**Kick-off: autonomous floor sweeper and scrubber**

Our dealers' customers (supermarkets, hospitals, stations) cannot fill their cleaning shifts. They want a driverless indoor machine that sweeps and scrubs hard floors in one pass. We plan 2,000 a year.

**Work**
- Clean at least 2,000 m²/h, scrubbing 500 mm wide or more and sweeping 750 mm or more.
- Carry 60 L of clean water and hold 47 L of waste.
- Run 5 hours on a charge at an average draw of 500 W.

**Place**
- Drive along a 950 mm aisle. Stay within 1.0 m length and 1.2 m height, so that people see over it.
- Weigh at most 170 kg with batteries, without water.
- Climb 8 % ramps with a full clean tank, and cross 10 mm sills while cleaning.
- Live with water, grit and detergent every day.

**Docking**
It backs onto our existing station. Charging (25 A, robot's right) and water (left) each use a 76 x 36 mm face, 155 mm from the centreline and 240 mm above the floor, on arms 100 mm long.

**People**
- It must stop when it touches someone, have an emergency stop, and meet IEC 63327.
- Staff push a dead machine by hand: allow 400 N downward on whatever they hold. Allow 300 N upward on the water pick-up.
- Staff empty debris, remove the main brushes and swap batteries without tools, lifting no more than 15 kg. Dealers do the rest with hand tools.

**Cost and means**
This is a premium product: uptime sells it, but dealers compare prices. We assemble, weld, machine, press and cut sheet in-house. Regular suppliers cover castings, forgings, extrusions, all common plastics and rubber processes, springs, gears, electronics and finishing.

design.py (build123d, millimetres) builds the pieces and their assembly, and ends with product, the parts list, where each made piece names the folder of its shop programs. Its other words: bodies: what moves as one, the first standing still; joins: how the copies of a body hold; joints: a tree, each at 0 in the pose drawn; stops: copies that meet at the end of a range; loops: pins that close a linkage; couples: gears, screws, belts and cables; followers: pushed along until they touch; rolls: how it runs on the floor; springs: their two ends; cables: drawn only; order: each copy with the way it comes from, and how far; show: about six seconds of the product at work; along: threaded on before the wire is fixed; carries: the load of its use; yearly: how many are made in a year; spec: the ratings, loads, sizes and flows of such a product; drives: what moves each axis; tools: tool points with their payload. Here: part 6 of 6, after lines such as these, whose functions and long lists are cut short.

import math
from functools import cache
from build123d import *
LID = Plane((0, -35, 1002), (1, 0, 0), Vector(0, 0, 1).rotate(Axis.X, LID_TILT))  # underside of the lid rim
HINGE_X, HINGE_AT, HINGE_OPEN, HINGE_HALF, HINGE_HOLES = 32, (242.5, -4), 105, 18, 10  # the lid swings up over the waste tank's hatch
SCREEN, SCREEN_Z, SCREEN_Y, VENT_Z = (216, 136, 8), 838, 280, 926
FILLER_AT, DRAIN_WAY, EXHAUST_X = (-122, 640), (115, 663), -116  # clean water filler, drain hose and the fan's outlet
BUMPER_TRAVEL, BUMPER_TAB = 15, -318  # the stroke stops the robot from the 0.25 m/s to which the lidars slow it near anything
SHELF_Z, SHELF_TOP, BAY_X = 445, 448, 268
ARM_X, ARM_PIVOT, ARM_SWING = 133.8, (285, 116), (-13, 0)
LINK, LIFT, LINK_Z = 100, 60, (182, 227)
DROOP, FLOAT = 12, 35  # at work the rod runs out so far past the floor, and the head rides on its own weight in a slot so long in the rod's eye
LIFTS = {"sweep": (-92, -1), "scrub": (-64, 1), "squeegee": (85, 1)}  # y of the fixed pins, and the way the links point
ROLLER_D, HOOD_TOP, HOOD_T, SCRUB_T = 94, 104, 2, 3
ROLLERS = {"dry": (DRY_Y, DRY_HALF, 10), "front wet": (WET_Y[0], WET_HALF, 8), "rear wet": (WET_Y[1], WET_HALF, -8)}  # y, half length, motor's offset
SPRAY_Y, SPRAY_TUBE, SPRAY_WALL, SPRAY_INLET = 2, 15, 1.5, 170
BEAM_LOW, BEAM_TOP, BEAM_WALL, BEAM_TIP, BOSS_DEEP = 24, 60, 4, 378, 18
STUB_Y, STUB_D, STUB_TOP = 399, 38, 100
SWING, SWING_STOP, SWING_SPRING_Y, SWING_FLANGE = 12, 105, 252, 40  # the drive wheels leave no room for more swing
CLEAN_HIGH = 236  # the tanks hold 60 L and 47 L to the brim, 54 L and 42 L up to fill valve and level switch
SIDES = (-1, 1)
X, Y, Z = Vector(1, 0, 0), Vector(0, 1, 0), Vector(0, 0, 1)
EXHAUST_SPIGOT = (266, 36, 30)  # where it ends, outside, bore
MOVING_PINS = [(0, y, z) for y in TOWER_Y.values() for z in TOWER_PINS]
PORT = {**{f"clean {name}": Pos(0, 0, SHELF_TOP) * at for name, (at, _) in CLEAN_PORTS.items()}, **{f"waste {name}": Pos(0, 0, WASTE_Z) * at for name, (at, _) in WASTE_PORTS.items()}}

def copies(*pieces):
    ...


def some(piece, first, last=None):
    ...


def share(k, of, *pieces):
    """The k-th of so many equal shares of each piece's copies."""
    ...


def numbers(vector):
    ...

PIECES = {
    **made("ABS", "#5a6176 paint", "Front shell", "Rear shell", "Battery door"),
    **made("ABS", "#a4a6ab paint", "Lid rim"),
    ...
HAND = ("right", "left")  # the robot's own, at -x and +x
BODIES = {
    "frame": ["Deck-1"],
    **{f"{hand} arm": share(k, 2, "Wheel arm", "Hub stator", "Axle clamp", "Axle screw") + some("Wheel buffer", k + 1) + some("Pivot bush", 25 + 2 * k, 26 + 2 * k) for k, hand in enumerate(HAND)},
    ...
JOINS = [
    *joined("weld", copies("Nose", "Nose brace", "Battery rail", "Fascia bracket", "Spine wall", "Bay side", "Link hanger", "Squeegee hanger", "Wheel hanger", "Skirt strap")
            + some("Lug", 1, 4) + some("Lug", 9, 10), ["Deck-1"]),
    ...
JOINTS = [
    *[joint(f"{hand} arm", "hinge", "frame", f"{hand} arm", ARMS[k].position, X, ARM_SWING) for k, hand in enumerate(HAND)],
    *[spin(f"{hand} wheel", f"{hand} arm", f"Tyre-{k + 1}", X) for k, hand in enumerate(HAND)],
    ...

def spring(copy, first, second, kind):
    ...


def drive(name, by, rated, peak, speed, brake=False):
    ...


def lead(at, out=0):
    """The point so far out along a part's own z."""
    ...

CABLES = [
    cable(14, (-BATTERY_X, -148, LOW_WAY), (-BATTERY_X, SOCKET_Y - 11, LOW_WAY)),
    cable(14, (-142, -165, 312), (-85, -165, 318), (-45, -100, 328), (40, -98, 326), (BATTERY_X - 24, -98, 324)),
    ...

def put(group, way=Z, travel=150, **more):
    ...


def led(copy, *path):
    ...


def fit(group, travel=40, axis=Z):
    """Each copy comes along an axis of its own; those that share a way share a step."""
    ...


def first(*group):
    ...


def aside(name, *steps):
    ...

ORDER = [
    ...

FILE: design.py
    *aside("head", first("Visor-1"),
           aside("lid", first("Lid rim-1"), *[put(share(k, 2, "Hinge base", "Hinge flap"), LID.y_dir, 30) for k in (0, 1)], fit(some("Hinge screw", 5, 8), 15), put("Lid-1", LID.z_dir, 80),
                 put(copies("Dome lidar", "Lidar dome"), -LID.z_dir, 90), fit(copies("Lid screw")), put(copies("Stop button", "Stop button head"), LID.z_dir, 70), fit(copies("Antenna", "Beacon")),
                 fit(copies("Large panel nut") + ["Small panel nut-3"])),
           put("@lid", LID.z_dir, 100), fit(some("Hinge screw", 1, 4), 15)),
    *put("@head", LID.z_dir, 200), *fit(copies("Neck screw")),
    *aside("blades", first("Squeegee beam-1"), put("Front blade-1", -Y), put("Front strap-1", -Y), put("Rear blade-1", Y), put("Rear strap-1", Y), fit(copies("Strap screw")),
           *[fit(copies(piece)) for piece in ("Guide washer", "Guide roller", "Guide screw")]),
    *put("@blades", Y), *fit(copies("Large knob"), 25), *put("Hose elbow-1", Z, 25),
    *led("Front bin-1", Z * 3, X * 500),
    *put(copies("Battery"), Y, 450), *fit(some("Small knob", 5, 6), 15),
    *aside("door", first("Battery door-1"), put(copies("Door magnet"), -Y, 20)), *put("@door", Y, 100),
]

ROLL = 500
WORK = {"roll": ROLL, "right brush": 1080, "left brush": -1080, "dry roller": 2160, "front wet roller": 2520, "rear wet roller": -2520}
RAISED = {f"{lift} lift": LIFT for lift in LIFTS}

product = {
    "name": "Autonomous floor sweeper and scrubber",
    "yearly": 2000,
    "pieces": PIECES,
    "bodies": BODIES,
    "joins": JOINS,
    "joints": JOINTS,
    "stops": [*[{"joint": f"{hand} arm", "at": at, "between": [f"Wheel arm-{k + 1}", f"Pivot pin-{14 + 2 * k}"]} for k, hand in enumerate(HAND) for at in ARM_SWING],
              *[{"joint": "bumper", "at": at, "between": ["Slide screw-1", "Nose-1"]} for at in (0, BUMPER_TRAVEL)],
              *[{"joint": "squeegee swing", "at": s * SWING, "between": ["Squeegee bracket-1", "Pivot plate-1"]} for s in SIDES],
              *[{"joint": f"{lift} float.slide", "at": at, "between": [f"Pivot pin-{7 + k}", f"Actuator rod-{k + 1}"]} for k, lift in enumerate(LIFTS) for at in (0, FLOAT)],
              {"joint": "lid", "at": 0, "between": ["Lid rim-1", "Visor-1"]}, {"joint": "lid", "at": HINGE_OPEN, "between": ["Lid rim-1", "Hinge base-1"]}],
    "loops": [{"between": [f"{lift} {level} link", f"{lift} module"], "at": numbers(MOVING_PINS[2 * k + n]), "axis": [1, 0, 0]} for k, lift in enumerate(LIFTS) for n, level in enumerate(("lower", "upper"))],
    "couples": [{"follows": f"{roller} rotor", "drive": f"{roller} roller", "between": share(k, 3, "Motor pulley", "Roller pulley"), "belt": f"Belt-{k + 1}"} for k, roller in enumerate(ROLLERS)],
    "followers": [{"joint": f"{hand} plunger", "between": [f"Switch plunger-{k + 1}", f"Slide screw-{2 * k + 2}"], "toward": 1} for k, hand in enumerate(HAND)]
    + [{"joint": f"{lift} float.slide", "between": [f"Pivot pin-{7 + k}", f"Actuator rod-{k + 1}"], "toward": -1} for k, lift in enumerate(LIFTS)],
    "rolls": {"along": [0, -1, 0], "wheels": [[f"{hand} {wheel}", f"{piece}-{k + 1}"] for wheel, piece in (("wheel", "Tyre"), ("caster wheel", "Caster wheel")) for k, hand in enumerate(HAND)]},
    "springs": [one for k, hand in enumerate(HAND) for one in (spring(f"Wheel spring-{k + 1}", f"{hand} arm", "frame", "wheel"), spring(f"Bumper spring-{k + 1}", "bumper", "frame", "bumper"),
                                                               spring(f"Swing spring-{k + 1}", "squeegee module", "squeegee", "swing"))],
    "drives": [*[drive(f"{hand} wheel", share(k, 2, "Hub stator", "Hub rotor"), 16, 45, 810, True) for k, hand in enumerate(HAND)],
               *[drive(f"{lift} lift", share(k, 3, "Actuator case", "Actuator rod"), 750, 950, 15, True) for k, lift in enumerate(LIFTS)],  # no brake, but a screw that locks itself
               *[drive(f"{roller} roller", share(k, 3, "Roller motor", "Roller motor rotor"), 1.8, 2.3, 6000) for k, roller in enumerate(ROLLERS)],
               *[drive(f"{hand} brush", share(k, 2, "Brush motor", "Brush motor shaft"), 1.2, 1.7, 900) for k, hand in enumerate(HAND)]],
    "tools": [{"on": "Clean tank-1", "at": [0, 20, SHELF_TOP + CLEAN_HIGH / 2], "payload_kg": 60}],
    "carries": [{"on": ["Shelf-1"], "newtons": 1050}],  # both tanks full
    "cables": CABLES,
    "order": ORDER,
    "show": [{"move": RAISED, "seconds": 1}, {"light": True, "seconds": 0.5}, {"move": dict.fromkeys(RAISED, 0), "seconds": 1}, {"move": WORK, "seconds": 3, "steady": True},
             {"move": {"squeegee swing": 8, "caster": 35}, "seconds": 0.7}, {"move": {"squeegee swing": 0, "caster": 0}, "seconds": 0.7}],
    "spec": {"size": [850, 860, 1082], "grams": 150000, "volts": 25.6, "watts": 500, "run_hours": 5,
             "flows": [{"of": "water", "bar": 2, "in": numbers(lead(PORT["clean filler"], 10)), "out": [0, SPRAY_Y, HOOD_TOP - SCRUB_T - SPRAY_TUBE + 1], "bore": 1},
                       {"of": "air", "bar": 0.12, "in": [0, STUB_Y, BEAM_TOP], "out": [EXHAUST_X, EXHAUST_SPIGOT[0] + 5, VENT_Z], "bore": 15}],
             "loads": [{"on": "Handle-1", "newtons": 400, "way": [0, 0, -1]}, {"on": "Squeegee beam-1", "newtons": 300, "way": [0, 0, 1]}]},
}
